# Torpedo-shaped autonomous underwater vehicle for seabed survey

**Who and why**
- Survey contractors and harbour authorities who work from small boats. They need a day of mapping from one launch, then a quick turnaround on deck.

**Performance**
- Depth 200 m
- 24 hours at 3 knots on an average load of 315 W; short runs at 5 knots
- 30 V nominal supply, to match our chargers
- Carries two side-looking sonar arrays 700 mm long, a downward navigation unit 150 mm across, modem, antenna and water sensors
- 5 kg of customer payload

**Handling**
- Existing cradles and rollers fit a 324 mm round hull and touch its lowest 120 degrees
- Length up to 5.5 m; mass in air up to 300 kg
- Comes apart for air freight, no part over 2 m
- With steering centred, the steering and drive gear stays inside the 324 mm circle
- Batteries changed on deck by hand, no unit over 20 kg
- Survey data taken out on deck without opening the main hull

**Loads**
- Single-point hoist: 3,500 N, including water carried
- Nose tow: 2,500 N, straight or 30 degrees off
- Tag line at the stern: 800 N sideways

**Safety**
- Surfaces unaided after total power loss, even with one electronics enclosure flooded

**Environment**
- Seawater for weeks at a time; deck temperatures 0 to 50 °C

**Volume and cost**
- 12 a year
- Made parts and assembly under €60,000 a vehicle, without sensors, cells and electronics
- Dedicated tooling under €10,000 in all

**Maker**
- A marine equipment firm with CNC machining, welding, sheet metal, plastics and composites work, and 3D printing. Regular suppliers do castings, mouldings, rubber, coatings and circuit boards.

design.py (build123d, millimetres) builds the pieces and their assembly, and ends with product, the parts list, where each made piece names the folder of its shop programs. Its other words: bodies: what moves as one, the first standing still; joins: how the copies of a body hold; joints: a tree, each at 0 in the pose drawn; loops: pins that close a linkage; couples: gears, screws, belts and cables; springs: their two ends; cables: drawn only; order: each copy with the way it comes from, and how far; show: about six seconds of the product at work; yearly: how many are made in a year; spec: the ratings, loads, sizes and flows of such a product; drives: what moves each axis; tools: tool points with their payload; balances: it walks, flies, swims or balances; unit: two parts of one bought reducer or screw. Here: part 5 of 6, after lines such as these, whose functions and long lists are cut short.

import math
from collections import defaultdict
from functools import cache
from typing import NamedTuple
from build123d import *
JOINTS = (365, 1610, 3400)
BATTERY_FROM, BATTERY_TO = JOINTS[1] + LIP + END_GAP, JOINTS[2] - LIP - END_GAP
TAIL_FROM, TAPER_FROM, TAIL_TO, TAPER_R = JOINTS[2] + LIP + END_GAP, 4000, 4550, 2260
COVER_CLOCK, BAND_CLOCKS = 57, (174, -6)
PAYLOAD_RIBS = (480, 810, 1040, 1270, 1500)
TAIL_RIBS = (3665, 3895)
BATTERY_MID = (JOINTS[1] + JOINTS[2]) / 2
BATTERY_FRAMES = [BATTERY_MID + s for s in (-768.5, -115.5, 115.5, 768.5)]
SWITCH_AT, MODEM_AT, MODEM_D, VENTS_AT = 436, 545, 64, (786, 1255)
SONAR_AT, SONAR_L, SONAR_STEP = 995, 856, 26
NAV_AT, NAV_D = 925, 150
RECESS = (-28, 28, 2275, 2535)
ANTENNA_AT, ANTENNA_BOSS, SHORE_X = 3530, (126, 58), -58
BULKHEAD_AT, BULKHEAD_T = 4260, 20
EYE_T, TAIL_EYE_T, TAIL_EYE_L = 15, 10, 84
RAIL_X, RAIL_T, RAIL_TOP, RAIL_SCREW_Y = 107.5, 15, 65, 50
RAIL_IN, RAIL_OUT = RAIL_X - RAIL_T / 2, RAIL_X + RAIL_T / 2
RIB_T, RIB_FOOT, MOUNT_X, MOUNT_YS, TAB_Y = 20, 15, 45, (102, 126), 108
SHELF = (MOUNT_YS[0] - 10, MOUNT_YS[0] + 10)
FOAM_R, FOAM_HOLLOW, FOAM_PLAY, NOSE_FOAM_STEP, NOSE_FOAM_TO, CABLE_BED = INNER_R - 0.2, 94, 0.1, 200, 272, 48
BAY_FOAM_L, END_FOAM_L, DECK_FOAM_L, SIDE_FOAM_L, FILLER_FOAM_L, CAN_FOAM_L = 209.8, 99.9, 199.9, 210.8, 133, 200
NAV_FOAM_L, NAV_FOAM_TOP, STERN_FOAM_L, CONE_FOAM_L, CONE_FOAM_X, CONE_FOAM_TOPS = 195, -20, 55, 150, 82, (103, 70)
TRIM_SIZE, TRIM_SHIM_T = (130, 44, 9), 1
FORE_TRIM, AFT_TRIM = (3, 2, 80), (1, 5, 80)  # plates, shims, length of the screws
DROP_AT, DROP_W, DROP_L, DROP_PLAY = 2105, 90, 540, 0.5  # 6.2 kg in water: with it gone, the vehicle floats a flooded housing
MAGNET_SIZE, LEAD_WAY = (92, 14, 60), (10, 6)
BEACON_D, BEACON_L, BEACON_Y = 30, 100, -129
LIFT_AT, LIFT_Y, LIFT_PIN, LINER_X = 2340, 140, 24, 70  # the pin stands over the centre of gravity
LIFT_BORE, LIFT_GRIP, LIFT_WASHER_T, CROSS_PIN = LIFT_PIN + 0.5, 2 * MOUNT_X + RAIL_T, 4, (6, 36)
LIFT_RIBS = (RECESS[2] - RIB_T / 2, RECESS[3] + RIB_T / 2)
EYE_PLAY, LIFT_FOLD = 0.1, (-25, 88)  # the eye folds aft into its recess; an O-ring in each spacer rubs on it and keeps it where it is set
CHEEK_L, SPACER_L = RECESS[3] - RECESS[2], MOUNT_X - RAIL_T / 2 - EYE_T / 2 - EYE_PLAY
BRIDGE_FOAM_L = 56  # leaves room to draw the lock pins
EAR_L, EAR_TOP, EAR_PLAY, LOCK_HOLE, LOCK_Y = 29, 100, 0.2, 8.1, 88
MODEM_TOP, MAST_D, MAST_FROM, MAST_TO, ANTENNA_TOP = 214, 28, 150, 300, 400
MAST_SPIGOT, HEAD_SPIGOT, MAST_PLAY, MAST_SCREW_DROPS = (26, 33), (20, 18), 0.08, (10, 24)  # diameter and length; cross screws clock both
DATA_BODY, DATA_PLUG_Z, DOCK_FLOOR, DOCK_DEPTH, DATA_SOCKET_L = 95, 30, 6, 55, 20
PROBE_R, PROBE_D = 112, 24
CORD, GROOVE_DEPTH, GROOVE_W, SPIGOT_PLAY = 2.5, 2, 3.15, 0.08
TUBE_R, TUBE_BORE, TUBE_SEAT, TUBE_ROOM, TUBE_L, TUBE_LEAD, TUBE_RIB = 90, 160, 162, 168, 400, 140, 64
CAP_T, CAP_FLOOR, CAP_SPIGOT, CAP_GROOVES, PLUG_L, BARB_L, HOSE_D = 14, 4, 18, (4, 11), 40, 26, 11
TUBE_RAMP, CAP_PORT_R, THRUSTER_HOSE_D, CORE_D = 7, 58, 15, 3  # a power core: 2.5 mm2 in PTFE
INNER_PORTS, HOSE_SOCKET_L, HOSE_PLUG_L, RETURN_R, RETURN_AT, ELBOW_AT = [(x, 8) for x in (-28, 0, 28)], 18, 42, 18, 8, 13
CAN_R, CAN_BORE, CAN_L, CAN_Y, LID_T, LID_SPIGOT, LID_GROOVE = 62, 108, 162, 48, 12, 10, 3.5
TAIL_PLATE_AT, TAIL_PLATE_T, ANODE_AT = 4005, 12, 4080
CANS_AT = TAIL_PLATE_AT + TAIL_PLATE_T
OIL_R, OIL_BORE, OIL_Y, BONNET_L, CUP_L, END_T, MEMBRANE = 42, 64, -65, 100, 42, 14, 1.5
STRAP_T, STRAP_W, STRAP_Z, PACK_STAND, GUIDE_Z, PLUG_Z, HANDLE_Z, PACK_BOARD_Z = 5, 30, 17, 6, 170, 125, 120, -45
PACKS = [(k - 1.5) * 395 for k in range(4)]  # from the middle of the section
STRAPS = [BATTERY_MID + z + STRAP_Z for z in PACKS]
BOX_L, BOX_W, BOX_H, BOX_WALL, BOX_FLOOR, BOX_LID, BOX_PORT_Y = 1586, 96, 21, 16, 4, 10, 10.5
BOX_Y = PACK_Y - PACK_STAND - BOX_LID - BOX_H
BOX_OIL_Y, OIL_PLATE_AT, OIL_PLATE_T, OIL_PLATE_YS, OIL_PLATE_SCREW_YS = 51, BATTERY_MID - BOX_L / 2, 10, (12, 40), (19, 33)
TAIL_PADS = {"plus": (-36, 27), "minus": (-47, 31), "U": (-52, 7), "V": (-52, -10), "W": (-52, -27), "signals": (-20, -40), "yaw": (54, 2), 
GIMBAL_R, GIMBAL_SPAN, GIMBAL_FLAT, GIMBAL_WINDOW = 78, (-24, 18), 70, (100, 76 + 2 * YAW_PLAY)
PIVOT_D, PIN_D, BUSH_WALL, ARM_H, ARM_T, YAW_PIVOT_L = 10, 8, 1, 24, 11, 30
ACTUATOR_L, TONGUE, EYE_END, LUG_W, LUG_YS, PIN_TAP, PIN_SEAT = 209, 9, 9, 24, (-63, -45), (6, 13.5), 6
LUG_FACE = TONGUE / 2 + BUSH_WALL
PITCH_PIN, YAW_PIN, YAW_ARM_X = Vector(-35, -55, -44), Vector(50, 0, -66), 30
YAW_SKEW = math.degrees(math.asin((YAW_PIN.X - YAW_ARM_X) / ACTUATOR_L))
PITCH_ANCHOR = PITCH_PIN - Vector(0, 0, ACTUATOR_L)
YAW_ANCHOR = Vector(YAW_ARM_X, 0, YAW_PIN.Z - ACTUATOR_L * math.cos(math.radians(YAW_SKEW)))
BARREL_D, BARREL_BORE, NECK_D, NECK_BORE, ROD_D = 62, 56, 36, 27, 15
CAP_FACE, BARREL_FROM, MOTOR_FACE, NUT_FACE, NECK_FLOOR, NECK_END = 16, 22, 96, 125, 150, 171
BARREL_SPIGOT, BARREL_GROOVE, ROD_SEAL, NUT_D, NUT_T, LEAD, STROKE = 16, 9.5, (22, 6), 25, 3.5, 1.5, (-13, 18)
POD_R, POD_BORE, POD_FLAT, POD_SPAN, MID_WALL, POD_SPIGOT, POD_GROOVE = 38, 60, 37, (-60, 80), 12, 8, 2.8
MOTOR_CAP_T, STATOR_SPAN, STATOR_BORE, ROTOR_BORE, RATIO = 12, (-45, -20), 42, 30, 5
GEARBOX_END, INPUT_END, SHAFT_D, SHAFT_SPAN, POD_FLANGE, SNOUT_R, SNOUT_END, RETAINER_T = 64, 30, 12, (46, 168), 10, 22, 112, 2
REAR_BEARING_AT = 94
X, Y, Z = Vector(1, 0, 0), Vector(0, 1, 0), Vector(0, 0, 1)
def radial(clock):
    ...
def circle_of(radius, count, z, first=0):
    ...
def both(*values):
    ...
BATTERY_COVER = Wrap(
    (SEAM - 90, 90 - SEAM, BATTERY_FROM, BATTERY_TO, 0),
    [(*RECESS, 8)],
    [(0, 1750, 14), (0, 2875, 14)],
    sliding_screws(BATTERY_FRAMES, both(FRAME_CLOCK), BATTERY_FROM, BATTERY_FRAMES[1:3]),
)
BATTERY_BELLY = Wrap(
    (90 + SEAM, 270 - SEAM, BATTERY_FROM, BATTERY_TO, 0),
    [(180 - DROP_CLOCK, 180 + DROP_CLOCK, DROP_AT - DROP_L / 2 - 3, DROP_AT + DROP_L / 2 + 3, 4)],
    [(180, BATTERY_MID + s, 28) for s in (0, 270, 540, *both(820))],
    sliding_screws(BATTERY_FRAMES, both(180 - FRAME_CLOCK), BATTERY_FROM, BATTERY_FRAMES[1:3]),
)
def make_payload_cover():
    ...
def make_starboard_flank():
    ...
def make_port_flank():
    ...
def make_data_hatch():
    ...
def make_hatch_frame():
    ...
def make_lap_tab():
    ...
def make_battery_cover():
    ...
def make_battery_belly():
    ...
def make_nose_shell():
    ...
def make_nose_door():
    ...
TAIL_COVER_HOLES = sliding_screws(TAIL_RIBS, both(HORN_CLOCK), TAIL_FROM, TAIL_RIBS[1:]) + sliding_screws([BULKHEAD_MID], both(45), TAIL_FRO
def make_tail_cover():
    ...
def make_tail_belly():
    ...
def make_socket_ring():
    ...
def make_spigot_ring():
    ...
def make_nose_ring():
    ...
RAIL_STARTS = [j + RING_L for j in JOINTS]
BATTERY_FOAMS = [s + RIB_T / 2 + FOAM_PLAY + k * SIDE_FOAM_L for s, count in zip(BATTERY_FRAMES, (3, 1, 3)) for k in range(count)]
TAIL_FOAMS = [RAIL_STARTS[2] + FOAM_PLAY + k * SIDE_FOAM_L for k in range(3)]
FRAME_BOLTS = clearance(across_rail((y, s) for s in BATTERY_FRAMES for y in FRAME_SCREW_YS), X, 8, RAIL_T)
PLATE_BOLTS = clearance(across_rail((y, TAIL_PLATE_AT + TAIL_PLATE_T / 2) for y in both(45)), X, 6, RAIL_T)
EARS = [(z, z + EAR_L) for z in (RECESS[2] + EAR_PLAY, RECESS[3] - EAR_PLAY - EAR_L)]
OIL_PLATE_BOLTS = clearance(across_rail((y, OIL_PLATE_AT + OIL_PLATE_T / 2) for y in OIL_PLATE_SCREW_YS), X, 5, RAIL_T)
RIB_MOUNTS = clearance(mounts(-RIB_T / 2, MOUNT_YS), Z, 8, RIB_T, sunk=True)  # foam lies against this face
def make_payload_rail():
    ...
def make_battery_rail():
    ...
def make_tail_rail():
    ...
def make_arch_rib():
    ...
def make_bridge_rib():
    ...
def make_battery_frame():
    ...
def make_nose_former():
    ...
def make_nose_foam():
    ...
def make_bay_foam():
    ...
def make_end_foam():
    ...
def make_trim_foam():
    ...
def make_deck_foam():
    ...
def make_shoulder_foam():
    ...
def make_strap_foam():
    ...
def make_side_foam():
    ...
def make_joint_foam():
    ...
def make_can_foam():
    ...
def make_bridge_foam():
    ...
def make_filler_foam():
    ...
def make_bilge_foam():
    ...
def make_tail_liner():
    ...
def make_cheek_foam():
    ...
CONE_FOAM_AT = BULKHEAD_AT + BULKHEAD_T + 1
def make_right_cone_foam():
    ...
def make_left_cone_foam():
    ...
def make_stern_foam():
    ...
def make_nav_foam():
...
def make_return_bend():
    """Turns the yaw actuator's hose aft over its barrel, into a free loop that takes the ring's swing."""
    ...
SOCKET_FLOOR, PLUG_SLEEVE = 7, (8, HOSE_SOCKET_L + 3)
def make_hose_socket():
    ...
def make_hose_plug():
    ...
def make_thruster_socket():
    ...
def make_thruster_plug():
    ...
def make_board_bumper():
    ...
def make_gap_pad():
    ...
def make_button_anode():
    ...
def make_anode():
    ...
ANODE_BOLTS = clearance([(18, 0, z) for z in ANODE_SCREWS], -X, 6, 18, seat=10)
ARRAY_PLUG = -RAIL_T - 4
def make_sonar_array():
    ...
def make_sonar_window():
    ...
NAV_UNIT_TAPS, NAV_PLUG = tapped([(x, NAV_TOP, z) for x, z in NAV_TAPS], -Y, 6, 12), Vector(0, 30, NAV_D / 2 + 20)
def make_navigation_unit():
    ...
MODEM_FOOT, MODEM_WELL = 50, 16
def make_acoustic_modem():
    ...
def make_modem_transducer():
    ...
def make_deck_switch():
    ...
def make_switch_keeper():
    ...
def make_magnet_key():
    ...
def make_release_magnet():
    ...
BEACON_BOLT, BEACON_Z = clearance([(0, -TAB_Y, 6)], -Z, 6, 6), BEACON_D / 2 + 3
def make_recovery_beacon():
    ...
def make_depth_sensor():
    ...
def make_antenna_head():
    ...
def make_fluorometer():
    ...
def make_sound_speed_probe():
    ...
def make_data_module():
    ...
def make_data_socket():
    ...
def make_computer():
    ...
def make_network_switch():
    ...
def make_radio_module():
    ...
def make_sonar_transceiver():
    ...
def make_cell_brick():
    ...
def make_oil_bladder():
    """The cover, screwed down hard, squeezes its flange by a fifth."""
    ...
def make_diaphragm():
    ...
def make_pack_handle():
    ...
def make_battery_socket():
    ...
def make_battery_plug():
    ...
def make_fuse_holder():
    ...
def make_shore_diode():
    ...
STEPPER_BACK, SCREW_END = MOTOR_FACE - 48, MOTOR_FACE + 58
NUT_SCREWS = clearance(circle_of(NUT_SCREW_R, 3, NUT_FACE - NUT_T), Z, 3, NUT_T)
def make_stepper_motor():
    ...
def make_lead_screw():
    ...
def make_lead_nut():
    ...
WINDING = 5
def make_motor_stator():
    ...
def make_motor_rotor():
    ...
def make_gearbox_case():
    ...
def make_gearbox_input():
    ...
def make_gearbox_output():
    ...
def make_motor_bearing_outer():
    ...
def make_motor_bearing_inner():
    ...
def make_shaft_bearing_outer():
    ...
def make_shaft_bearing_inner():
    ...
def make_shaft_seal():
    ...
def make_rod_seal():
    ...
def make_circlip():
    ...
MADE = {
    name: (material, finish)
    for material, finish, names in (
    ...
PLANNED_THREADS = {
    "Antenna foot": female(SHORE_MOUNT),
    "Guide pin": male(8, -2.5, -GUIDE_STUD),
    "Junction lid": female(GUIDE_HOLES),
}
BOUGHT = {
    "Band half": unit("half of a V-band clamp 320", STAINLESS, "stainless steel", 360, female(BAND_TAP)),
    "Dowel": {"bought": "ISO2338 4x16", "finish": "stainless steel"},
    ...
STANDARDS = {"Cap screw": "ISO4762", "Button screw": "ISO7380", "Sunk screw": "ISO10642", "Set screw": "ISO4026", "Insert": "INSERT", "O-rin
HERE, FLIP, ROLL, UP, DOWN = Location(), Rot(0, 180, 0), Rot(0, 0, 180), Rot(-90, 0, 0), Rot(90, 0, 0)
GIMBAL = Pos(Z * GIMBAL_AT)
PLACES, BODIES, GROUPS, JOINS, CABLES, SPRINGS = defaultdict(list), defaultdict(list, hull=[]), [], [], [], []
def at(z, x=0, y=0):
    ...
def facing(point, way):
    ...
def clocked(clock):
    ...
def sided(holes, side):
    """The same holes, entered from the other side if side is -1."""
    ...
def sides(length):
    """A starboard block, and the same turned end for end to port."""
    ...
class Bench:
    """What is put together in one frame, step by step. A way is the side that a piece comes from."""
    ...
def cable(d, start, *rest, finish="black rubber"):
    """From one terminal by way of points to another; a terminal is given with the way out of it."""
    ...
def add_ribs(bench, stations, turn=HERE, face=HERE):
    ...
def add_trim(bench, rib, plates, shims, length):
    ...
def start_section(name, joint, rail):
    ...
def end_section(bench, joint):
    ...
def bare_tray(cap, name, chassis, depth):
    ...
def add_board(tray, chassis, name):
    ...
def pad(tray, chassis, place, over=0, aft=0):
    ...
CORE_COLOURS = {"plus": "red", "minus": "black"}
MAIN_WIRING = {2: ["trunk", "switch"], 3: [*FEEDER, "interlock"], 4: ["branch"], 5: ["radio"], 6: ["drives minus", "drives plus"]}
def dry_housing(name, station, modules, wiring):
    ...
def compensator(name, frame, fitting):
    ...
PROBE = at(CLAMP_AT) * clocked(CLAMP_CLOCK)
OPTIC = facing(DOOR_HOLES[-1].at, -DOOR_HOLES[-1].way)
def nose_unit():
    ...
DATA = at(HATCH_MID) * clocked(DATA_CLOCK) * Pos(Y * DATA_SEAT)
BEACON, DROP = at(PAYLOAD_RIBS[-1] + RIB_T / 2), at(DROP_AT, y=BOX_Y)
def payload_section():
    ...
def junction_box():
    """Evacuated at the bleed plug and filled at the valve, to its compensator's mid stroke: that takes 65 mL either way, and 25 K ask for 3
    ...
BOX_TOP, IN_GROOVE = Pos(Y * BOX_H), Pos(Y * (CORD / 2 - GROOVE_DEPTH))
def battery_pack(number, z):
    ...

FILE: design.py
def lift_bridge():
    bridge = Bench("lift bridge")
    bridge.put("Bridge rib", at(LIFT_RIBS[0]))
    bridge.several("Lift cheek", [at(RECESS[2], x) for x in both(MOUNT_X)], Z, 50)
    bridge.screws("Sunk", 8, 35, RIB_MOUNTS, at(LIFT_RIBS[0]))
    bridge.put("Bridge rib", at(LIFT_RIBS[1]) * FLIP, Z, 50)
    bridge.screws("Sunk", 8, 35, RIB_MOUNTS, at(LIFT_RIBS[1]) * FLIP)
    pin = Vector(0, LIFT_Y, LIFT_AT)
    for side, name in ((1, "starboard"), (-1, "port")):
        spacer = bridge.aside(f"{name} spacer", facing(pin + X * side * (EYE_T / 2 + EYE_PLAY), X * side))
        spacer.put("Lift spacer")
        spacer.put(f"O-ring {LIFT_PIN}x{CORD}", at(RUB_SEAT_DEPTH - GROOVE_DEPTH / 2), -Z, 10)
        bridge.fit(spacer, Y, 100)
    bridge.put("Lift eye", Pos(pin), Y, 100, "lift eye")
    head = Pos(pin + X * LIFT_GRIP / 2) * Rot(0, -90, 0)
    bolt = bridge.put("Lift bolt", head, X, 130)
    bridge.screws("Cap", 4, 16, LIFT_KEEPER, head)
    bridge.put("Lift washer", head * at(LIFT_GRIP), -X, 30)
    bridge.put("Spring pin", head * at(CROSS_PIN_AT) * UP, Y, 50, press=bolt)
    liner = bridge.put("Recess liner", at(RECESS[2]), -Y, 100)
    bridge.screws("Button", 5, 12, LINER_SCREWS, at(RECESS[2]))
    for side, turn in sides(BRIDGE_FOAM_L):
        bridge.put("Bridge foam", at(RECESS[2] + (CHEEK_L - BRIDGE_FOAM_L) / 2) * turn, X * side, 100, glue=liner)
    return bridge


BOX_OIL = at(OIL_PLATE_AT, y=BOX_OIL_Y) * FLIP


def battery_section():
    bay, rails = start_section("battery section", JOINTS[1], "Battery rail")
    end_section(bay, JOINTS[2])
    bay.several("Battery frame", [at(s) for s in BATTERY_FRAMES], -Y)
    for side in (1, -1):
        bay.screws("Cap", 8, 30, sided(FRAME_BOLTS, side), Pos(X * side * RAIL_X))
    box = junction_box()
    bay.fit(box, Y)
    bay.screws("Sunk", 5, 40, BOX_BOLTS, box.frame * BOX_TOP)
    plate = bay.aside("compensator plate", at(OIL_PLATE_AT))
    plate.put("Compensator plate")
    plate.fit(compensator("box compensator", BOX_OIL, "Hose elbow"), -Z, 50)
    plate.screws("Sunk", 5, 20, OIL_BOLTS)
    bay.fit(plate, path=[bay.way(Y * 28), bay.way(Z * 150), bay.way(Y * 300)])
    for side in (1, -1):
        bay.screws("Cap", 5, 25, sided(OIL_PLATE_BOLTS, -side), Pos(X * side * RAIL_X))
    for side, turn in sides(SIDE_FOAM_L):
        for s in BATTERY_FOAMS:
            bay.put("Bilge foam", at(s) * turn, -Y, glue=rails[side])
            bay.put("Side foam", at(s) * turn, X * side, 100, glue=rails[side])
    for end, ring in ((-1, "Socket ring-1"), (1, "Spigot ring-1")):
        start = BATTERY_MID + end * (BOX_L + FILLER_FOAM_L + 1) / 2 - FILLER_FOAM_L / 2
        bay.several("Joint foam", [at(start) * turn for _, turn in sides(FILLER_FOAM_L)], Z * end, 150, glue=ring)
    bay.shell("Battery belly", at(BATTERY_FROM), -Y, BATTERY_BELLY.holes)
    bay.put("Drop weight", DROP, -Y, 50, magnet="Release magnet-1")
    return bay


ACTUATORS = {  # frame, the body that it is anchored on, the body that it moves
    "pitch": (GIMBAL * Pos(PITCH_ANCHOR) * Rot(0, 0, 90), "hull", "gimbal ring"),
    "yaw": (GIMBAL * Pos(YAW_ANCHOR) * Rot(0, YAW_SKEW, 0), "gimbal ring", "thruster"),
}
ACTUATOR_FITTING = Pos(ACTUATOR_PORT[0].at) * FLIP


def add_actuator(bench, axis, way, fitting):
    frame, *ends = ACTUATORS[axis]
    drive = Bench(f"{axis} actuator", frame, f"{axis} actuator")
    body = drive.put("Actuator body")
    drive.put("Rod bush", at(NECK_FLOOR + BUSH_WALL) * FLIP, -Z, 160, press=body)
    ram = drive.aside("rod", body=f"{axis} rod")
    eye = ram.put("Actuator rod")
    ram.put("Lead nut", HERE, -Z, 20)
    ram.screws("Cap", 3, 10, NUT_SCREWS)
    drive.fit(ram, -Z, 220)
    drive.put("Rod seal", at(NECK_END) * FLIP, Z, 70)
    drive.put("Seal plate", at(NECK_END), Z, 70)
    drive.screws("Cap", 3, 8, GLAND_SCREWS, at(NECK_END))
    drive.step([drive.copy("Stepper motor"), drive.copy("Lead screw", body=f"{axis} screw")], -Z, 150)
    drive.screw_in("Sealing screw", MOTOR_BOLTS, travel=40)
    cap = drive.aside("cap")
    tongue = cap.put("Actuator cap")
    cap.o_ring(BARREL_BORE, BARREL_FROM + BARREL_GROOVE)
    cap.put(fitting, ACTUATOR_FITTING, -Z, 30)
    cap.screw_in("Button anode", ACTUATOR_ANODE)
    drive.fit(cap, -Z, 40)
    drive.screws("Cap", 3, 8, BARREL_SCREWS)
    drive.put("Eye bush", facing((0, -TONGUE / 2, 0), -Y), -Y, 20, press=tongue)
    drive.put("Eye bush", facing((0, -TONGUE / 2, ACTUATOR_L), -Y), -Y, 20, ram.body, press=eye)
    bench.fit(drive, way, 200)
    bench.step([drive.copy("Eye screw", facing((0, -LUG_FACE - PIN_SEAT, z), Y), on) for z, on in zip((0, ACTUATOR_L), ends)], way, 30)


def add_bearing(bench, name, place, way, bodies, shaft, travel=40):
    _, inner = bench.step([bench.copy(f"{name} {ring}", place, body) for ring, body in zip(("outer", "inner"), bodies)], way, travel)
    JOINS.append([inner, shaft, "press"])

def thruster():
    pod, snout = Bench("thruster", GIMBAL, "thruster"), at(POD_SPAN[1]) * FLIP
    carrier = pod.put("Thruster carrier")
    pod.step([pod.copy("Gearbox case"), pod.copy("Gearbox input", body="rotor"), pod.copy("Gearbox output", body="propeller")], Z, 90)
    pod.screws("Sunk", 4, 35, GEARBOX_BOLTS)
    pod.put("Motor stator", HERE, -Z, 70, glue=carrier)
    rotor = pod.aside("rotor", body="rotor")
    shaft = rotor.put("Rotor shaft")
    rotor.put("Motor rotor", HERE, -Z, 60, glue=shaft)
    add_bearing(rotor, "Motor bearing", at(POD_SPAN[0]), -Z, ("thruster", "rotor"), shaft)
    add_bearing(rotor, "Motor bearing", at(-MID_WALL), Z, ("thruster", "rotor"), shaft, 60)
    pod.fit(rotor, -Z, 110)
    cap = pod.aside("cap", at(POD_SPAN[0]))
    cap.put("Motor cap")
    cap.o_ring(POD_BORE, POD_GROOVE)
    cap.screw_in("Thruster barb", MOTOR_PORT)
    cap.screw_in("Button anode", MOTOR_ANODE)
    pod.fit(cap, -Z, 30)
    pod.screws("Cap", 4, 20, MOTOR_CAP_SCREWS, at(POD_SPAN[0]))

    ring = pod.aside("ring", body="gimbal ring")
    hoop = ring.put("Gimbal ring")
    ring.screw_in("Button anode", GIMBAL_ANODE)
    for side in (1, -1):
        ring.put("Pivot bush", facing(Y * side * GIMBAL_WINDOW[1] / 2, Y * -side), Y * -side, 20, press=hoop)
    pod.fit(ring, Z, 130)
    pod.screw_in("Long pivot screw", YAW_PIVOTS, travel=60)
    pod.put("Pitch lug", Pos(LUG_X, PITCH_PIN.Y, PITCH_PIN.Z), -Y, 60, ring.body)
    pod.put("Yaw arm", HERE, -Y, 100, ring.body)
    pod.screws("Cap", 5, 40, GIMBAL_BOLTS, body=ring.body)
    add_actuator(pod, "yaw", Y, "Return bend")

    housing = pod.aside("housing", snout)
    seat = housing.put("Bearing housing")
    housing.o_ring(POD_BORE, POD_GROOVE)
    spindle = pod.aside("spindle", body="propeller")
    shaft = spindle.put("Propeller shaft")
    for z, way in ((CIRCLIP_AT, -Z), (REAR_BEARING_AT, Z)):
        add_bearing(spindle, "Shaft bearing", at(z), way, ("thruster", "propeller"), shaft, 80)
    spindle.put("Circlip", at(CIRCLIP_AT - 1), -Z, 40, snap=shaft)
    output = pod.aside("output")
    output.fit(housing)
    output.fit(spindle, -Z, 120)
    output.put("Shaft seal", at(SNOUT_END) * FLIP, Z, 80, press=seat)
    for place, way in ((at(CIRCLIP_AT) * FLIP, -Z), (at(SNOUT_END), Z)):
        output.put("Retainer", place, way, 70)
        output.screws("Cap", 3, 8, RETAINER_SCREWS, place)
    pod.fit(output, Z, 60)
    pod.screws("Cap", 4, 20, SNOUT_SCREWS, snout)

    hub = pod.put("Stator hub", HERE, Z, 160)
    pod.screws("Cap", 4, 12, HUB_SCREWS)
    for clock in VANE_CLOCKS:
        vane = pod.put("Stator vane", clocked(clock), radial(clock), 50, glue=hub)
        pod.inserts(3, 6, VANE_INSERT, vane, clocked(clock))
    pod.inserts(5, 8, PROPELLER_INSERTS, pod.put("Propeller", HERE, Z, 60, "propeller"), body="propeller")
    pod.screws("Cap", 5, 20, PROPELLER_SCREW, body="propeller")
    pod.screws("Set", 5, SET_SCREW_L, PROPELLER_INSERTS, body="propeller")
    pod.put("Duct", HERE, Z, 150)
    pod.screws("Sunk", 3, 20, DUCT_HOLES)
    return pod


CAN, OIL = at(CANS_AT, y=CAN_Y), at(CANS_AT, y=OIL_Y)
LID, CUP = at(CAN_L) * FLIP, at(BONNET_L + MEMBRANE + CUP_L) * FLIP


def tail_cans():
    can = Bench("tail controller", CAN)
    can.put("Controller can")
    can.screw_in("Fill valve", FILL_PORT)
    lid = can.aside("lid", LID)
    lid.put("Controller lid")
    lid.o_ring(CAN_BORE, LID_GROOVE)
    for name, hole in zip(("Power connector", "Wet connector", "Hose barb", "Hose socket", "Thruster socket", "Hose socket"), LID_PORTS):
        lid.screw_in(name, [hole])
    chassis = bare_tray(lid, "Tail chassis", TAIL_CHASSIS, LID_SPIGOT)
    add_board(chassis, TAIL_CHASSIS, "Tail board")
    for hole, x, to in ((POWER_PORT, 2, "plus"), (POWER_PORT, -2, "minus"), (SIGNAL_PORT, 0, "signals")):
        inside = lid.by((hole.at.X + x, hole.at.Y, LID_SPIGOT), Z)
        cable(CORE_D, lid.port(hole, -12, Pos(X * x)), inside, pad(chassis, TAIL_CHASSIS, TAIL_PADS[to]), finish=f"{CORE_COLOURS.get(to, 'grey')} rubber")
    lid.fit(chassis, Z)
    lid.screws("Cap", 5, 12, TAIL_CHASSIS.screws, at(LID_SPIGOT))
    can.fit(lid, Z, 200)
    can.screws("Cap", 4, 20, LID_SCREWS, LID)
    plate = Bench("tail cans", at(TAIL_PLATE_AT))
    web = plate.put("Tail plate")
    plate.fit(can, Z, 200)
    plate.fit(compensator("tail compensator", OIL, "Hose barb"), Z, 250)
    plate.screws("Cap", 5, 20, CAN_BOLTS[: len(CAN_FEET)])
    plate.screws("Cap", 5, 25, CAN_BOLTS[len(CAN_FEET) :])
    for side, turn in sides(CAN_FOAM_L):
        plate.put("Can foam", at(TAIL_PLATE_T) * turn, X * side, 100, glue=web)
    return plate


def tail_unit():
    tail, bulkhead = Bench("tail unit"), at(BULKHEAD_AT)
    tail.fit(thruster())
    for side, turn in ((1, HERE), (-1, ROLL)):
        arm = tail.aside(f"arm {side}", GIMBAL * turn)
        arm.put("Pivot bush", facing(X * ARM_IN, -X), -X, 20, press=arm.put("Tail arm"))
        tail.fit(arm, X * side, 100)
    tail.screw_in("Pivot screw", PITCH_PIVOTS, GIMBAL, "gimbal ring", 30)
    tail.put("Tail bulkhead", bulkhead, -Z, 50)
    tail.screws("Cap", 6, 30, ARM_BOLTS, bulkhead)
    tail.put("Anchor lug", GIMBAL * Pos(LUG_X, PITCH_ANCHOR.Y, PITCH_ANCHOR.Z), -Y, 120)
    tail.screws("Cap", 5, 25, ANCHOR_BOLTS, bulkhead)
    tail.eye("Tail eye", bulkhead * at(BULKHEAD_T), "Tail foot", bulkhead * at(BULKHEAD_T), Z)
    tail.screws("Cap", 6, 25, TAIL_EYE_BOLTS, bulkhead)
    add_actuator(tail, "pitch", -X, "Hose barb")
    return tail


def antenna():
    """The head's lead is threaded straight through mast and foot on the bench, laid into the foot's groove, and plugged in before the tail cover goes on."""
    bench, mast = Bench("antenna", at(ANTENNA_AT)), Pos(Y * MAST_FROM) * UP
    bench.put("Antenna foot")
    bench.put("Antenna mast", mast, Y, 50)
    bench.put("Antenna head", Pos(Y * MAST_TO), Y, 30)
    bench.screws("Sunk", 4, 10, HEAD_SCREWS, mast)
    bench.screws("Cap", 4, 16, MAST_SCREWS)
    return bench


def tail_section_unit():
    bay, rails = start_section("tail section", JOINTS[2], "Tail rail")
    bay.fit(tail_unit(), Z, 100)
    for side, holes in ((1, BULKHEAD_SCREWS[:2]), (-1, BULKHEAD_SCREWS[2:])):
        bay.screws("Cap", 8, 30, holes, at(BULKHEAD_AT))
        bay.step(bay.steps.pop()["put"], path=[bay.way(Z * 50), bay.way(X * side * 200)])
    add_ribs(bay, TAIL_RIBS, ROLL)
    add_trim(bay, at(TAIL_RIBS[1]) * ROLL, *AFT_TRIM)
    bay.fit(tail_cans(), Y)
    for name, hole in (("Hose plug", PITCH_PORT), ("Thruster plug", THRUSTER_PORT), ("Hose plug", YAW_PORT)):  # each drive comes with its hose, leads and plug
        bay.step([bay.copy(name, CAN * LID * facing(hole.at, -hole.way))], path=[bay.way(Z * 14), bay.way(Y * 200)])
    for side, turn in ((1, HERE), (-1, ROLL)):
        bay.screws("Cap", 6, 30, sided(PLATE_BOLTS, -side), Pos(X * side * RAIL_X))
        bay.put("Anode", at(ANODE_AT, side * RAIL_OUT) * turn, X * side, 60)
        bay.screws("Cap", 6, 20, ANODE_BOLTS, at(ANODE_AT, side * RAIL_OUT) * turn)
        for name, s in zip(("Side foam", "Side foam", "Filler foam", "Cheek foam"), (*TAIL_FOAMS, CANS_AT)):
            bay.put(name, at(s) * turn, X * side, 100, glue=rails[side])
    bay.fit(dry_housing("main housing", TAIL_RIBS[0], [("Network switch", -MODULE_X), ("Radio module", MODULE_X)], MAIN_WIRING), Y)
    add_ribs(bay, TAIL_RIBS, face=FLIP)
    bay.fit(antenna(), Y)
    bay.screws("Sunk", 8, 40, RIB_MOUNTS[:2], at(TAIL_RIBS[0]) * FLIP)
    bay.screw_in("Shore plug", SHORE_MOUNT, at(ANTENNA_AT))
    starts = [RAIL_STARTS[2] + FOAM_PLAY, TAIL_RIBS[0] + RIB_T / 2 + FOAM_PLAY]
    bay.put("Bay foam", at(starts[1]), Y)
    bay.put("Shoulder foam", at(starts[0]), Y, glue=rails[1])
    lining = [*(("Bay foam", at(s) * ROLL) for s in starts), ("Trim foam", at(TAIL_PLATE_AT - END_FOAM_L) * ROLL), ("Tail liner", at(CANS_AT) * ROLL)]
    cone = lambda turn: [(f"{hand} cone foam", at(CONE_FOAM_AT) * turn) for hand in ("Right", "Left")]
    bay.shell("Tail belly", at(TAIL_FROM) * ROLL, -Y, TAIL_COVER_HOLES, lining + cone(ROLL))  # its foam comes off with it, which bares the trim screws
    stern = bay.put("Stern foam", at(TAIL_PLATE_AT - 6 - STERN_FOAM_L), Y)
    bay.put("End foam", at(TAIL_PLATE_AT - END_FOAM_L), Y, glue=stern)
    bay.put("Tail liner", at(CANS_AT), Y)
    bay.shell("Tail cover", at(TAIL_FROM), Y, TAIL_COVER_HOLES, cone(HERE))
    return bay


def vehicle():
    boat = Bench("vehicle")
    boat.fit(battery_section())
    for joint, other, way, rings in (
        (JOINTS[1], payload_section, -Z, ("Socket ring-1", "Spigot ring-2")),
        (JOINTS[0], nose_unit, -Z, ("Socket ring-2", "Nose ring-1")),
        (JOINTS[2], tail_section_unit, Z, ("Socket ring-3", "Spigot ring-1")),
    ):
        boat.fit(other(), way, 100)
        for clock in BAND_CLOCKS:
            half = boat.put("Band half", at(joint) * clocked(clock), radial(clock), 200)
            JOINS.extend([half, ring, "clamp"] for ring in rings)
        for clock in BAND_CLOCKS:
            boat.screws("Cap", 5, 50, BAND_SCREW, at(joint) * clocked(clock))
    for number, (z, s) in enumerate(zip(PACKS, STRAPS), 1):
        boat.fit(battery_pack(number, z), Y)
        strap = boat.put("Pack strap", at(s, y=RAIL_TOP - STRAP_T), Y, 150)
        boat.put("Strap foam", at(BATTERY_MID + z - BAY_FOAM_L / 2), Y, 150, glue=strap)
        boat.screws("Sunk", 5, 16, STRAP_SCREWS, at(s, y=RAIL_TOP - STRAP_T))
    boat.fit(lift_bridge(), Y, 200)
    for rib, z, turn, way in ((1, EARS[0][1], HERE, Z), (2, EARS[1][0], FLIP, -Z)):  # pulled by hand, they free the bridge for a change of packs
        for x in both(RAIL_X):
            pin = [boat.copy(name, at(z, x, LOCK_Y) * turn) for name in ("Lock pin", "Lock handle", "Lock button")]
            boat.step(pin, path=[boat.way(way * 50), boat.way(Y * 200)])
            JOINS.append([pin[0], f"Bridge rib-{rib}", "snap"])  # its sprung balls catch behind the hole
    for start, count in ((RAIL_STARTS[1], 3), (LIFT_RIBS[1] + RIB_T / 2, 4)):  # glued into two lengths, which lift off
        deck = boat.aside(f"deck of {count}", at(start + FOAM_PLAY))
        last = deck.put("Deck foam")
        for k in range(1, count):
            last = deck.put("Deck foam", at(k * DECK_FOAM_L), Z, 50, glue=last)
        boat.fit(deck, Y, 150)
    boat.shell("Battery cover", at(BATTERY_FROM), Y, BATTERY_COVER.holes)
    boat.put("Magnet key", at(SWITCH_AT), Y, 30, magnet="Switch keeper-1")
    return boat


def cap_plugs(rib):
    cap = Bench("cap", at(rib - TUBE_LEAD))
    return lambda k, x=0, y=0: cap.port(CAP_PORTS[k], place=Pos(x, y))


def u_turn(bench, start, end, way):
    """The crown of a half circle that leaves start along the way, and comes back to end."""
    start, end = Vector(start), Vector(end)
    return bench.by((start + end) / 2 + way * (end - start).length / 2, (end - start).normalized())


def led_aft(hull, rib, k, x, y):
    """From a plug on a housing's cap, round, and aft between tube and rail to the tube's end."""
    plug = CAP_PORTS[k].at + Z * (rib - TUBE_LEAD - PLUG_L)
    return [hull.by(plug, -Z), u_turn(hull, plug, (x, y, plug.Z), -Z), *(hull.by((x, y, z), Z) for z in (plug.Z, rib - TUBE_LEAD + TUBE_L))]


def lay_hull_cables(hull):
    by, slung = hull.by, PAYLOAD_RIBS[3]
    bow, main = cap_plugs(slung), cap_plugs(TAIL_RIBS[0])
    fore, aft = (hull.port(hole, place=at(BATTERY_MID, y=BOX_Y)) for hole in BOX_PORTS)
    cable(10, *led_aft(hull, slung, 9, 92, -52), by((48, -56, 1569), -X), by((-4, -76, 1612), Vector(-0.15, -0.7, 1)), fore)
    cable(10, aft, *(by((0, y, JOINTS[2] - 18), Y) for y in (-82, 14)), main(3))
    cable(8, *led_aft(hull, slung, 2, -90, 54), *(by((-85, CABLE_BED + 4, z), Z) for z in (1700, 3330)), main(2), finish="blue rubber")
    cable(6, bow(3), by(NAV_PLUG + Z * NAV_AT, Z))
    for k, side in ((0, -1), (6, 1)):
        cable(8, bow(k), by((side * (RAIL_OUT + ARRAY_PLUG), 0, SONAR_AT), X * -side))
    dock, socket = hull.aside("", DATA), Vector(0, -DOCK_FLOOR - DATA_SOCKET_L, DATA_PLUG_Z)
    forward = (  # diameter, port, place in its plug, height beside the navigation unit, the rest of the way
        (6, 5, 0, 18, [dock.by(socket + Vector(0, -24, 24), -Z), dock.by(socket, -Y)]),
        (4, 4, -4, 30, [by((88, 30, 600), -Z), by((24, 10, 470), -Z), by((24, 10, 325), -Z), hull.aside("", OPTIC).by(Z * -84, -Z)]),
        (4, 4, 0, 36, [by((88, 44, 600), -Z), by((24, 66, 325), -Z), by((24, 72, 295), Vector(0, 0.4, -1)), by((36, 116, 247), Vector(0.3, 0.3, -1)), hull.aside("", PROBE).by((-55, PROBE_R, 0), -X)]),
        (4, 4, 4, 42, [by((20, 70, 800), Vector(-1, 0.5, -1)), by((0, TAB_Y + 10, VENTS_AT[0] - 5), -Y)]),
        (4, 1, 0, 32, [by((-50, 25, 660), -Z), by((-12, 25, 575), Vector(0.5, 0, -1)), by((0, MODEM_FOOT, MODEM_AT), -Y)]),
        (4, 7, 0, 18, [by((-84, 30, 640), -Z), by((-70, 45, 520), -Z), by((0, SHELF[0], SWITCH_AT), -Y)]),
    )
    for d, k, y, height, rest in forward:
        cable(d, bow(k, y=y), *(by((math.copysign(86, CAP_PORTS[k].at.X), height, z), -Z) for z in (NAV_AT + 30, NAV_AT - 30)), *rest)
    beacon, keel = hull.aside("", BEACON), BOX_Y - LEAD_WAY[1] / 2
    tails = [beacon.by((x, BEACON_Y + 4, BEACON_Z + BEACON_D / 2 - 1), Z) for x in both(20)]
    cable(4, *led_aft(hull, slung, 8, 80, -60), *(by((x, y, 1558), Vector(-1, -1.1, 0)) for x, y in ((64, -77), (32, -112))), tails[0])
    cable(4, tails[1], *(by((-20, -122, z), Z) for z in (1570, 1655)), by((-16, keel, 1685), Vector(0.4, 0, 1)), by((0, keel, 1720), Z), by((0, keel, DROP_AT - MAGNET_SIZE[2] / 2), -Z))
    mast = [by((0, 113, ANTENNA_AT), -Y), by((0, 97, ANTENNA_AT - 16), -Z), by((0, 97, 3462), -Z), by((25, 63, 3425), Vector(0.59, -0.81, 0))]
    cable(5, by((0, MAST_TO - HEAD_SPIGOT[1], ANTENNA_AT), -Y), *mast, main(5))
    shore = [by((SHORE_X - 10, 71, ANTENNA_AT - 32), Vector(-0.25, 0, -1)), by((-22, 72, 3405), Vector(0.3, -0.2, -1)), by((-20, 30, 3372), -Y), by((-22, -91, 3372), -Y)]
    cable(10, hull.port(SHORE_MOUNT[0], -12, at(ANTENNA_AT)), *shore, hull.port(SHORE_PORT[0], place=at(BATTERY_MID, y=BOX_Y)))
    lid_plugs = CANS_AT + CAN_L + LID_T + PLUG_L
    for d, k, corner, way, (x, y), hole in ((10, 6, (92, -57), (72, -5), (80, -5), POWER_PORT), (8, 4, (90, 54), (79, 4), (89, 6), SIGNAL_PORT)):
        run = [*(by((*way, z), Z) for z in (TAIL_PLATE_AT, CANS_AT)), *(by((x, y, z), Z) for z in (4090, lid_plugs))]
        turn = u_turn(hull, (x, y, lid_plugs), (-hole.at.X, CAN_Y + hole.at.Y, lid_plugs), Z)
        cable(d, *led_aft(hull, TAIL_RIBS[0], k, *corner), *run, turn, hull.port(hole, place=CAN * LID))


def lay_oil_tubes(hull):
    by, oil = hull.by, "#d9b64a plastic"
    lid, tray = (hull.aside("", CAN * LID * at(z)) for z in (0, LID_SPIGOT))
    cable(HOSE_D, lid.port(OIL_PORT, BARB_L), by((11, 45, 4255), -Y), by((4, -24, 4235), Vector(-0.15, -1, -0.4)), hull.port(CUP_PORT[0], BARB_L, OIL * CUP), finish=oil)
    pod = Bench("", GIMBAL * at(POD_SPAN[0]), "thruster")
    yaw, pitch = (Bench("", ACTUATORS[axis][0], f"{axis} actuator") for axis in ("yaw", "pitch"))
    bend, stepper = yaw.aside("", ACTUATOR_FITTING), (17, 0, STEPPER_BACK)
    # The yaw actuator's end rises and falls by 75 with the ring: its hose lies in a free loop, twice as long as its ends are ever apart.
    over = [yaw.by(point, way) for point, way in (((-22, 52, 120), Vector(1, -0.4, 0.1)), ((ACTUATOR_PORT[0].at.X + 2, 2 * RETURN_R + 2, 80), -Z))]
    loop = [by((-24, 68, 4380), Vector(0, -0.12, 1)), *over, bend.by((0, 2 * RETURN_R, RETURN_AT - BARB_L), Z)]
    round_bend = [bend.by((0, 2 * RETURN_R, RETURN_AT), Z), bend.by((0, RETURN_R, RETURN_AT + RETURN_R), -Y), bend.by(Z * RETURN_AT, -Z), yaw.through(ACTUATOR_PORT[0])[1]]
    cores = [(name, 2.5 if name == "Hall sensors" else CORE_D, lie) for name, lie in zip(("U", "V", "W", "Hall sensors"), circle_of(2.2, 4, 0, 45))]
    (pod_barb, in_pod), (pitch_barb, in_pitch) = pod.through(MOTOR_PORT[0]), pitch.through(ACTUATOR_PORT[0])
    drives = (  # port, hose, leads, the hose's way, the leads' way on from there
        (THRUSTER_PORT, THRUSTER_HOSE_D, cores, [by((-66, 30, 4355), Vector(0, -0.3, 1)), pod_barb], [in_pod, pod.by((0, 22.5, STATOR_SPAN[0] - WINDING - POD_SPAN[0]), Z)]),
        (YAW_PORT, HOSE_D, [("yaw", 4, Vector())], loop, [*round_bend, yaw.by(stepper, Z)]),
        (PITCH_PORT, HOSE_D, [("pitch", 4, Vector())], [pitch_barb], [in_pitch, pitch.by(stepper, Z)]),
    )
    for hole, hose, leads, way, on in drives:
        CABLES.append({"d": hose, "finish": oil, "through": [lid.port(hole, HOSE_PLUG_L), *way]})
        for name, d, lie in leads:
            laid = lambda *points: [[body, list(Vector(point) + Vector(hull.way(lie))), out] for body, point, out in points]
            cable(d, pad(tray, TAIL_CHASSIS, TAIL_PADS[name]), *laid(lid.by(hole.at + Z * (LID_T + LID_SPIGOT), -Z), lid.by(hole.at - Z * SOCKET_FLOOR, Z)))
            CABLES.append({"d": d, "finish": "black rubber", "through": laid(lid.port(hole, PLUG_SLEEVE[0]), lid.port(hole, HOSE_PLUG_L), *way, *on)})
    elbow, box = hull.aside("", BOX_OIL * CUP * FLIP).by((0, -BARB_L, ELBOW_AT), -Y), hull.port(BOX_OIL_PORTS[0], BARB_L, at(BATTERY_MID, y=BOX_Y))
    cable(HOSE_D, elbow, by((10, -24, 1598), Vector(0.2, -0.4, 1)), by((22, -86, 1646), Vector(0, -1, 0.1)), box, finish=oil)


def lay_nose_line(hull):
    bight = SHACKLE_AT - Z * (SHACKLE_L + SHACKLE_X + 4.5)
    cable(12, hull.aside("", body="shackle").by(bight, -Z), hull.by((0, 158, -20), Vector(0, -0.15, -1)), hull.by((0, 140, -120), Vector(0, 0.2, 1)), finish="grey rope")


BOAT = vehicle()
lay_hull_cables(BOAT)
lay_oil_tubes(BOAT)
lay_nose_line(BOAT)


def copies(name, piece):
    return [place * piece for place in PLACES[name]]


if __name__ == "__main__":
    assembly = Compound(
        children=[
            *copies("Nose shell", make_nose_shell()),  # Nose shell
            *copies("Nose door", make_nose_door()),  # Nose door
            *copies("Payload cover", make_payload_cover()),  # Payload cover
            *copies("Starboard flank", make_starboard_flank()),  # Starboard flank
            *copies("Port flank", make_port_flank()),  # Port flank
            *copies("Data hatch", make_data_hatch()),  # Data hatch
            *copies("Hatch frame", make_hatch_frame()),  # Hatch frame
            *copies("Battery cover", make_battery_cover()),  # Battery cover
            *copies("Battery belly", make_battery_belly()),  # Battery belly
            *copies("Tail cover", make_tail_cover()),  # Tail cover
            *copies("Tail belly", make_tail_belly()),  # Tail belly
            *copies("Nose ring", make_nose_ring()),  # Nose ring
            *copies("Socket ring", make_socket_ring()),  # Socket ring
            *copies("Spigot ring", make_spigot_ring()),  # Spigot ring
            *copies("Payload rail", make_payload_rail()),  # Payload rail
            *copies("Battery rail", make_battery_rail()),  # Battery rail
            *copies("Tail rail", make_tail_rail()),  # Tail rail
            *copies("Arch rib", make_arch_rib()),  # Arch rib
            *copies("Battery frame", make_battery_frame()),  # Battery frame
            *copies("Lift cheek", make_lift_cheek()),  # Lift cheek
            *copies("Nav bracket", make_nav_bracket()),  # Nav bracket
            *copies("Modem clamp", make_modem_clamp()),  # Modem clamp
            *copies("Housing tube", make_housing_tube()),  # Housing tube
            *copies("Housing cap", make_housing_cap()),  # Housing cap
            *copies("Controller can", make_controller_can()),  # Controller can
            *copies("Controller lid", make_controller_lid()),  # Controller lid
            *copies("Pack lid", make_pack_lid()),  # Pack lid
            *copies("Junction lid", make_junction_lid()),  # Junction lid
            *copies("Pack strap", make_pack_strap()),  # Pack strap
            *copies("Bladder cover", make_bladder_cover()),  # Bladder cover
            *copies("Actuator body", make_actuator_body()),  # Actuator body
            *copies("Actuator cap", make_actuator_cap()),  # Actuator cap
            *copies("Thruster carrier", make_thruster_carrier()),  # Thruster carrier
            *copies("Motor cap", make_motor_cap()),  # Motor cap
            *copies("Bearing housing", make_bearing_housing()),  # Bearing housing
            *copies("Tail plate", make_tail_plate()),  # Tail plate
            *copies("Tail bulkhead", make_tail_bulkhead()),  # Tail bulkhead
            *copies("Tail arm", make_tail_arm()),  # Tail arm
            *copies("Gimbal ring", make_gimbal_ring()),  # Gimbal ring
            *copies("Pitch lug", make_pitch_lug()),  # Pitch lug
            *copies("Anchor lug", make_anchor_lug()),  # Anchor lug
            *copies("Yaw arm", make_yaw_arm()),  # Yaw arm
            *copies("Heat shoe", make_heat_shoe()),  # Heat shoe
            *copies("Dry chassis", make_dry_chassis()),  # Dry chassis
            *copies("Tail chassis", make_tail_chassis()),  # Tail chassis
            *copies("Recess liner", make_recess_liner()),  # Recess liner
            *copies("Tow eye", make_tow_eye()),  # Tow eye
            *copies("Lift eye", make_lift_eye()),  # Lift eye
            *copies("Tail eye", make_tail_eye()),  # Tail eye
            *copies("Guide pin", make_guide_pin()),  # Guide pin
            *copies("Actuator rod", make_actuator_rod()),  # Actuator rod
            *copies("Seal plate", make_seal_plate()),  # Seal plate
            *copies("Retainer", make_retainer()),  # Retainer
            *copies("Rotor shaft", make_rotor_shaft()),  # Rotor shaft
            *copies("Propeller shaft", make_propeller_shaft()),  # Propeller shaft
            *copies("Compensator spring", make_compensator_spring()),  # Compensator spring
            *copies("Lift spacer", make_lift_spacer()),  # Lift spacer
            *copies("Junction box", make_junction_box()),  # Junction box
            *copies("Antenna foot", make_antenna_foot()),  # Antenna foot
            *copies("Compensator bonnet", make_compensator_bonnet()),  # Compensator bonnet
            *copies("Compensator cup", make_compensator_cup()),  # Compensator cup
            *copies("Compensator piston", make_compensator_piston()),  # Compensator piston
            *copies("Nose former", make_nose_former()),  # Nose former
            *copies("Pack case", make_pack_case()),  # Pack case
            *copies("Payload tray", make_payload_tray()),  # Payload tray
            *copies("Sonar panel", make_sonar_panel()),  # Sonar panel
            *copies("Antenna mast", make_antenna_mast()),  # Antenna mast
            *copies("Duct", make_duct()),  # Duct
            *copies("Stator hub", make_stator_hub()),  # Stator hub
            *copies("Stator vane", make_stator_vane()),  # Stator vane
            *copies("Data dock", make_data_dock()),  # Data dock
            *copies("Probe clamp", make_probe_clamp()),  # Probe clamp
            *copies("Propeller", make_propeller()),  # Propeller
            *copies("Nose foam", make_nose_foam()),  # Nose foam
            *copies("Bay foam", make_bay_foam()),  # Bay foam
            *copies("End foam", make_end_foam()),  # End foam
            *copies("Deck foam", make_deck_foam()),  # Deck foam
            *copies("Shoulder foam", make_shoulder_foam()),  # Shoulder foam
            *copies("Strap foam", make_strap_foam()),  # Strap foam
            *copies("Side foam", make_side_foam()),  # Side foam
            *copies("Filler foam", make_filler_foam()),  # Filler foam
            *copies("Bilge foam", make_bilge_foam()),  # Bilge foam
            *copies("Tail liner", make_tail_liner()),  # Tail liner
            *copies("Cell pad", make_cell_pad()),  # Cell pad
            *copies("Bus bar", make_bus_bar()),  # Bus bar
            *copies("Power board", make_power_board()),  # Power board
            *copies("Tail board", make_tail_board()),  # Tail board
            *copies("Pack board", make_pack_board()),  # Pack board
            *copies("Lap tab", make_lap_tab()),  # Lap tab
            *copies("Tow foot", make_tow_foot()),  # Tow foot
            *copies("Tail foot", make_tail_foot()),  # Tail foot
            *copies("Drop weight", make_drop_weight()),  # Drop weight

            *copies("Joint foam", make_joint_foam()),  # Joint foam
            *copies("Can foam", make_can_foam()),  # Can foam
            *copies("Bridge foam", make_bridge_foam()),  # Bridge foam
            *copies("Trim foam", make_trim_foam()),  # Trim foam
            *copies("Nav foam", make_nav_foam()),  # Nav foam
            *copies("Stern foam", make_stern_foam()),  # Stern foam
            *copies("Cheek foam", make_cheek_foam()),  # Cheek foam
            *copies("Right cone foam", make_right_cone_foam()),  # Right cone foam
            *copies("Left cone foam", make_left_cone_foam()),  # Left cone foam
            *copies("Lift bolt", make_lift_bolt()),  # Lift bolt
            *copies("Bridge rib", make_bridge_rib()),  # Bridge rib
            *copies("Blank cap", make_blank_cap()),  # Blank cap
            *copies("Chassis hoop", make_chassis_hoop()),  # Chassis hoop
            *copies("Probe post", make_probe_post()),  # Probe post
            *copies("Spring guide", make_spring_guide()),  # Spring guide
            *copies("Compensator plate", make_compensator_plate()),  # Compensator plate
            *copies("Swell pad", make_swell_pad()),  # Swell pad
            *copies("Band half", make_band_half()),  # Band half
            *copies("Dowel", make_dowel()),  # Dowel
            *copies("Washer", make_washer()),  # Washer
            *copies("Trim weight", make_trim_weight()),  # Trim weight
            *copies("Trim shim", make_trim_weight(TRIM_SHIM_T)),  # Trim shim
            *copies("Lock nut", make_lock_nut()),  # Lock nut
            *copies("Standoff", make_standoff()),  # Standoff
            *copies("Piston stem", make_piston_stem()),  # Piston stem
            *copies("Lock pin", make_lock_pin()),  # Lock pin
            *copies("Lock handle", make_lock_handle()),  # Lock handle
            *copies("Lock button", make_lock_button()),  # Lock button
            *copies("Lift washer", make_lift_washer()),  # Lift washer
            *copies("Spring pin", make_spring_pin()),  # Spring pin
            *copies("Flange screw", make_flange_screw()),  # Flange screw
            *copies("Button anode", make_button_anode()),  # Button anode
            *copies("Shackle", make_shackle()),  # Shackle
            *copies("Shackle pin", make_shackle_pin()),  # Shackle pin
            *copies("Anode", make_anode()),  # Anode
            *copies("Wet connector", make_wet_connector()),  # Wet connector
            *copies("Power connector", make_wet_connector(19)),  # Power connector
            *copies("Coax connector", make_wet_connector(12.7)),  # Coax connector
            *copies("Shore plug", make_shore_plug()),  # Shore plug
            *copies("Fuse holder", make_fuse_holder()),  # Fuse holder
            *copies("Shore diode", make_shore_diode()),  # Shore diode
            *copies("Data socket", make_data_socket()),  # Data socket
            *copies("Magnet key", make_magnet_key()),  # Magnet key
            *copies("Release magnet", make_release_magnet()),  # Release magnet
            *copies("Recovery beacon", make_recovery_beacon()),  # Recovery beacon
            *copies("Port plug", make_port_plug()),  # Port plug
            *copies("Hose barb", make_hose_barb()),  # Hose barb
            *copies("Fill valve", make_fill_valve()),  # Fill valve
            *copies("Relief valve", make_relief_valve()),  # Relief valve
            *copies("Thruster barb", make_thruster_barb()),  # Thruster barb
            *copies("Hose elbow", make_hose_elbow()),  # Hose elbow
            *copies("Return bend", make_return_bend()),  # Return bend
            *copies("Hose socket", make_hose_socket()),  # Hose socket
            *copies("Hose plug", make_hose_plug()),  # Hose plug
            *copies("Thruster socket", make_thruster_socket()),  # Thruster socket
            *copies("Thruster plug", make_thruster_plug()),  # Thruster plug
            *copies("Box relief valve", make_box_relief_valve()),  # Box relief valve
            *copies("Gap pad", make_gap_pad()),  # Gap pad
            *copies("Board bumper", make_board_bumper()),  # Board bumper
            *copies("Sealing screw", make_sealing_screw()),  # Sealing screw
            *copies("Seal ring", make_seal_ring()),  # Seal ring
            *copies("Pack seal", make_pack_seal()),  # Pack seal
            *copies("Junction seal", make_junction_seal()),  # Junction seal
            *copies("Sonar array", make_sonar_array()),  # Sonar array
            *copies("Sonar window", make_sonar_window()),  # Sonar window
            *copies("Navigation unit", make_navigation_unit()),  # Navigation unit
            *copies("Acoustic modem", make_acoustic_modem()),  # Acoustic modem
            *copies("Modem transducer", make_modem_transducer()),  # Modem transducer
            *copies("Deck switch", make_deck_switch()),  # Deck switch
            *copies("Switch keeper", make_switch_keeper()),  # Switch keeper
            *copies("Depth sensor", make_depth_sensor()),  # Depth sensor
            *copies("Fluorometer", make_fluorometer()),  # Fluorometer
            *copies("Sound speed probe", make_sound_speed_probe()),  # Sound speed probe
            *copies("Data module", make_data_module()),  # Data module
            *copies("Antenna head", make_antenna_head()),  # Antenna head
            *copies("Computer", make_computer()),  # Computer
            *copies("Network switch", make_network_switch()),  # Network switch
            *copies("Radio module", make_radio_module()),  # Radio module
            *copies("Sonar transceiver", make_sonar_transceiver()),  # Sonar transceiver
            *copies("Cell brick", make_cell_brick()),  # Cell brick
            *copies("Oil bladder", make_oil_bladder()),  # Oil bladder
            *copies("Pack handle", make_pack_handle()),  # Pack handle
            *copies("Battery plug", make_battery_plug()),  # Battery plug
            *copies("Battery socket", make_battery_socket()),  # Battery socket
            *copies("Diaphragm", make_diaphragm()),  # Diaphragm
            *copies("Pivot screw", make_shoulder_screw(PIVOT_D, ARM_T + BUSH_WALL)),  # Pivot screw
            *copies("Long pivot screw", make_shoulder_screw(PIVOT_D, YAW_PIVOT_L)),  # Long pivot screw
            *copies("Eye screw", make_shoulder_screw(PIN_D, TONGUE + BUSH_WALL + PIN_SEAT)),  # Eye screw
            *copies("Pivot bush", make_pivot_bush()),  # Pivot bush
            *copies("Eye bush", make_eye_bush()),  # Eye bush
            *copies("Rod bush", make_rod_bush()),  # Rod bush
            *copies("Rod seal", make_rod_seal()),  # Rod seal
            *copies("Shaft seal", make_shaft_seal()),  # Shaft seal
            *copies("Circlip", make_circlip()),  # Circlip
            *copies("Stepper motor", make_stepper_motor()),  # Stepper motor
            *copies("Lead screw", make_lead_screw()),  # Lead screw
            *copies("Lead nut", make_lead_nut()),  # Lead nut
            *copies("Motor stator", make_motor_stator()),  # Motor stator
            *copies("Motor rotor", make_motor_rotor()),  # Motor rotor
            *copies("Gearbox case", make_gearbox_case()),  # Gearbox case
            *copies("Gearbox input", make_gearbox_input()),  # Gearbox input
            *copies("Gearbox output", make_gearbox_output()),  # Gearbox output
            *copies("Motor bearing outer", make_motor_bearing_outer()),  # Motor bearing outer
            *copies("Motor bearing inner", make_motor_bearing_inner()),  # Motor bearing inner
            *copies("Shaft bearing outer", make_shaft_bearing_outer()),  # Shaft bearing outer
            *copies("Shaft bearing inner", make_shaft_bearing_inner()),  # Shaft bearing inner
            *copies("Button screw M4x12", make_button_screw(4, 12)),  # Button screw M4x12
            *copies("Button screw M5x12", make_button_screw(5, 12)),  # Button screw M5x12
            *copies("Button screw M5x16", make_button_screw(5, 16)),  # Button screw M5x16
            *copies("Cap screw M3x8", make_cap_screw(3, 8)),  # Cap screw M3x8
            *copies("Cap screw M3x10", make_cap_screw(3, 10)),  # Cap screw M3x10
            *copies("Cap screw M4x10", make_cap_screw(4, 10)),  # Cap screw M4x10
            *copies("Cap screw M4x12", make_cap_screw(4, 12)),  # Cap screw M4x12
            *copies("Cap screw M4x16", make_cap_screw(4, 16)),  # Cap screw M4x16
            *copies("Cap screw M4x20", make_cap_screw(4, 20)),  # Cap screw M4x20
            *copies("Cap screw M4x25", make_cap_screw(4, 25)),  # Cap screw M4x25
            *copies("Cap screw M4x55", make_cap_screw(4, 55)),  # Cap screw M4x55
            *copies("Cap screw M5x12", make_cap_screw(5, 12)),  # Cap screw M5x12
            *copies("Cap screw M5x20", make_cap_screw(5, 20)),  # Cap screw M5x20
            *copies("Cap screw M5x25", make_cap_screw(5, 25)),  # Cap screw M5x25
            *copies("Cap screw M5x30", make_cap_screw(5, 30)),  # Cap screw M5x30
            *copies("Cap screw M5x40", make_cap_screw(5, 40)),  # Cap screw M5x40
            *copies("Cap screw M5x50", make_cap_screw(5, 50)),  # Cap screw M5x50
            *copies("Cap screw M6x20", make_cap_screw(6, 20)),  # Cap screw M6x20
            *copies("Cap screw M6x25", make_cap_screw(6, 25)),  # Cap screw M6x25
            *copies("Cap screw M6x30", make_cap_screw(6, 30)),  # Cap screw M6x30
            *copies("Cap screw M6x40", make_cap_screw(6, 40)),  # Cap screw M6x40
            *copies("Cap screw M8x25", make_cap_screw(8, 25)),  # Cap screw M8x25
            *copies("Cap screw M8x30", make_cap_screw(8, 30)),  # Cap screw M8x30
            *copies("Cap screw M8x40", make_cap_screw(8, 40)),  # Cap screw M8x40
            *copies("Insert M3x6", make_insert(3, 6)),  # Insert M3x6
            *copies("Insert M4x8", make_insert(4, 8)),  # Insert M4x8
            *copies("Insert M5x6", make_insert(5, 6)),  # Insert M5x6
            *copies("Insert M5x8", make_insert(5, 8)),  # Insert M5x8
            *copies("Set screw M5x10", make_set_screw(5, 10)),  # Set screw M5x10
            *copies("Set screw M5x25", make_set_screw(5, 25)),  # Set screw M5x25
            *copies("Sunk screw M3x8", make_sunk_screw(3, 8)),  # Sunk screw M3x8
            *copies("Sunk screw M3x20", make_sunk_screw(3, 20)),  # Sunk screw M3x20
            *copies("Sunk screw M4x10", make_sunk_screw(4, 10)),  # Sunk screw M4x10
            *copies("Sunk screw M4x12", make_sunk_screw(4, 12)),  # Sunk screw M4x12
            *copies("Sunk screw M4x35", make_sunk_screw(4, 35)),  # Sunk screw M4x35
            *copies("Sunk screw M5x12", make_sunk_screw(5, 12)),  # Sunk screw M5x12
            *copies("Sunk screw M5x16", make_sunk_screw(5, 16)),  # Sunk screw M5x16
            *copies("Sunk screw M5x20", make_sunk_screw(5, 20)),  # Sunk screw M5x20
            *copies("Sunk screw M5x25", make_sunk_screw(5, 25)),  # Sunk screw M5x25
            *copies("Sunk screw M5x40", make_sunk_screw(5, 40)),  # Sunk screw M5x40
            *copies("Sunk screw M6x20", make_sunk_screw(6, 20)),  # Sunk screw M6x20
            *copies("Sunk screw M8x35", make_sunk_screw(8, 35)),  # Sunk screw M8x35
            *copies("Sunk screw M8x40", make_sunk_screw(8, 40)),  # Sunk screw M8x40
            *copies("Sunk screw M8x80", make_sunk_screw(8, 80)),  # Sunk screw M8x80
            *copies("O-ring 24x2.5", make_o_ring(24)),  # O-ring 24x2.5
            *copies("O-ring 52x2.5", make_o_ring(52)),  # O-ring 52x2.5
            *copies("O-ring 56x2.5", make_o_ring(56)),  # O-ring 56x2.5
            *copies("O-ring 104x2.5", make_o_ring(104)),  # O-ring 104x2.5
            *copies("O-ring 158x2.5", make_o_ring(158)),  # O-ring 158x2.5
        ]
    )

# 500 and 720 N on the shortest lever, which is 31.7 at full helm; 15 degrees a second take 580 rpm of the screw
STEERING = {"rated": 14, "peak": 22, "speed": 15}
PROPELLER_RPM = 4000 // RATIO  # 3 knots take about 420 rpm and 1.4 N m, 5 knots 700 rpm and 3.7 N m
POD = Bench("gimbal", GIMBAL)


def joint(name, kind, on, moves, bench, axis, **more):
    return {"name": name, "type": kind, "on": on, "moves": moves, "at": bench.point(more.pop("at", (0, 0, 0))), "axis": bench.way(axis), **more}


def piece_entry(name):
    kind, _, size = name.rpartition(" ")
    if name in MADE:
        entry = {"folder": name.lower().replace(" ", "_"), "material": MADE[name][0], "finish": MADE[name][1]}
        return entry | ({"threads": PLANNED_THREADS[name]} if name in PLANNED_THREADS else {})
    return BOUGHT.get(name) or {"bought": f"{STANDARDS[kind]} {size}", **({"finish": "stainless steel"} if "screw" in kind else {})}


RAMS = [(number, axis, Bench(axis, frame), on, moves) for number, (axis, (frame, on, moves)) in enumerate(reversed(ACTUATORS.items()), 1)]

product = {
    "name": "Bluefin-12 autonomous underwater vehicle",
    "yearly": 12,
    "pieces": {name: piece_entry(name) for name in PLACES},
    "bodies": dict(BODIES),
    "joins": JOINS,
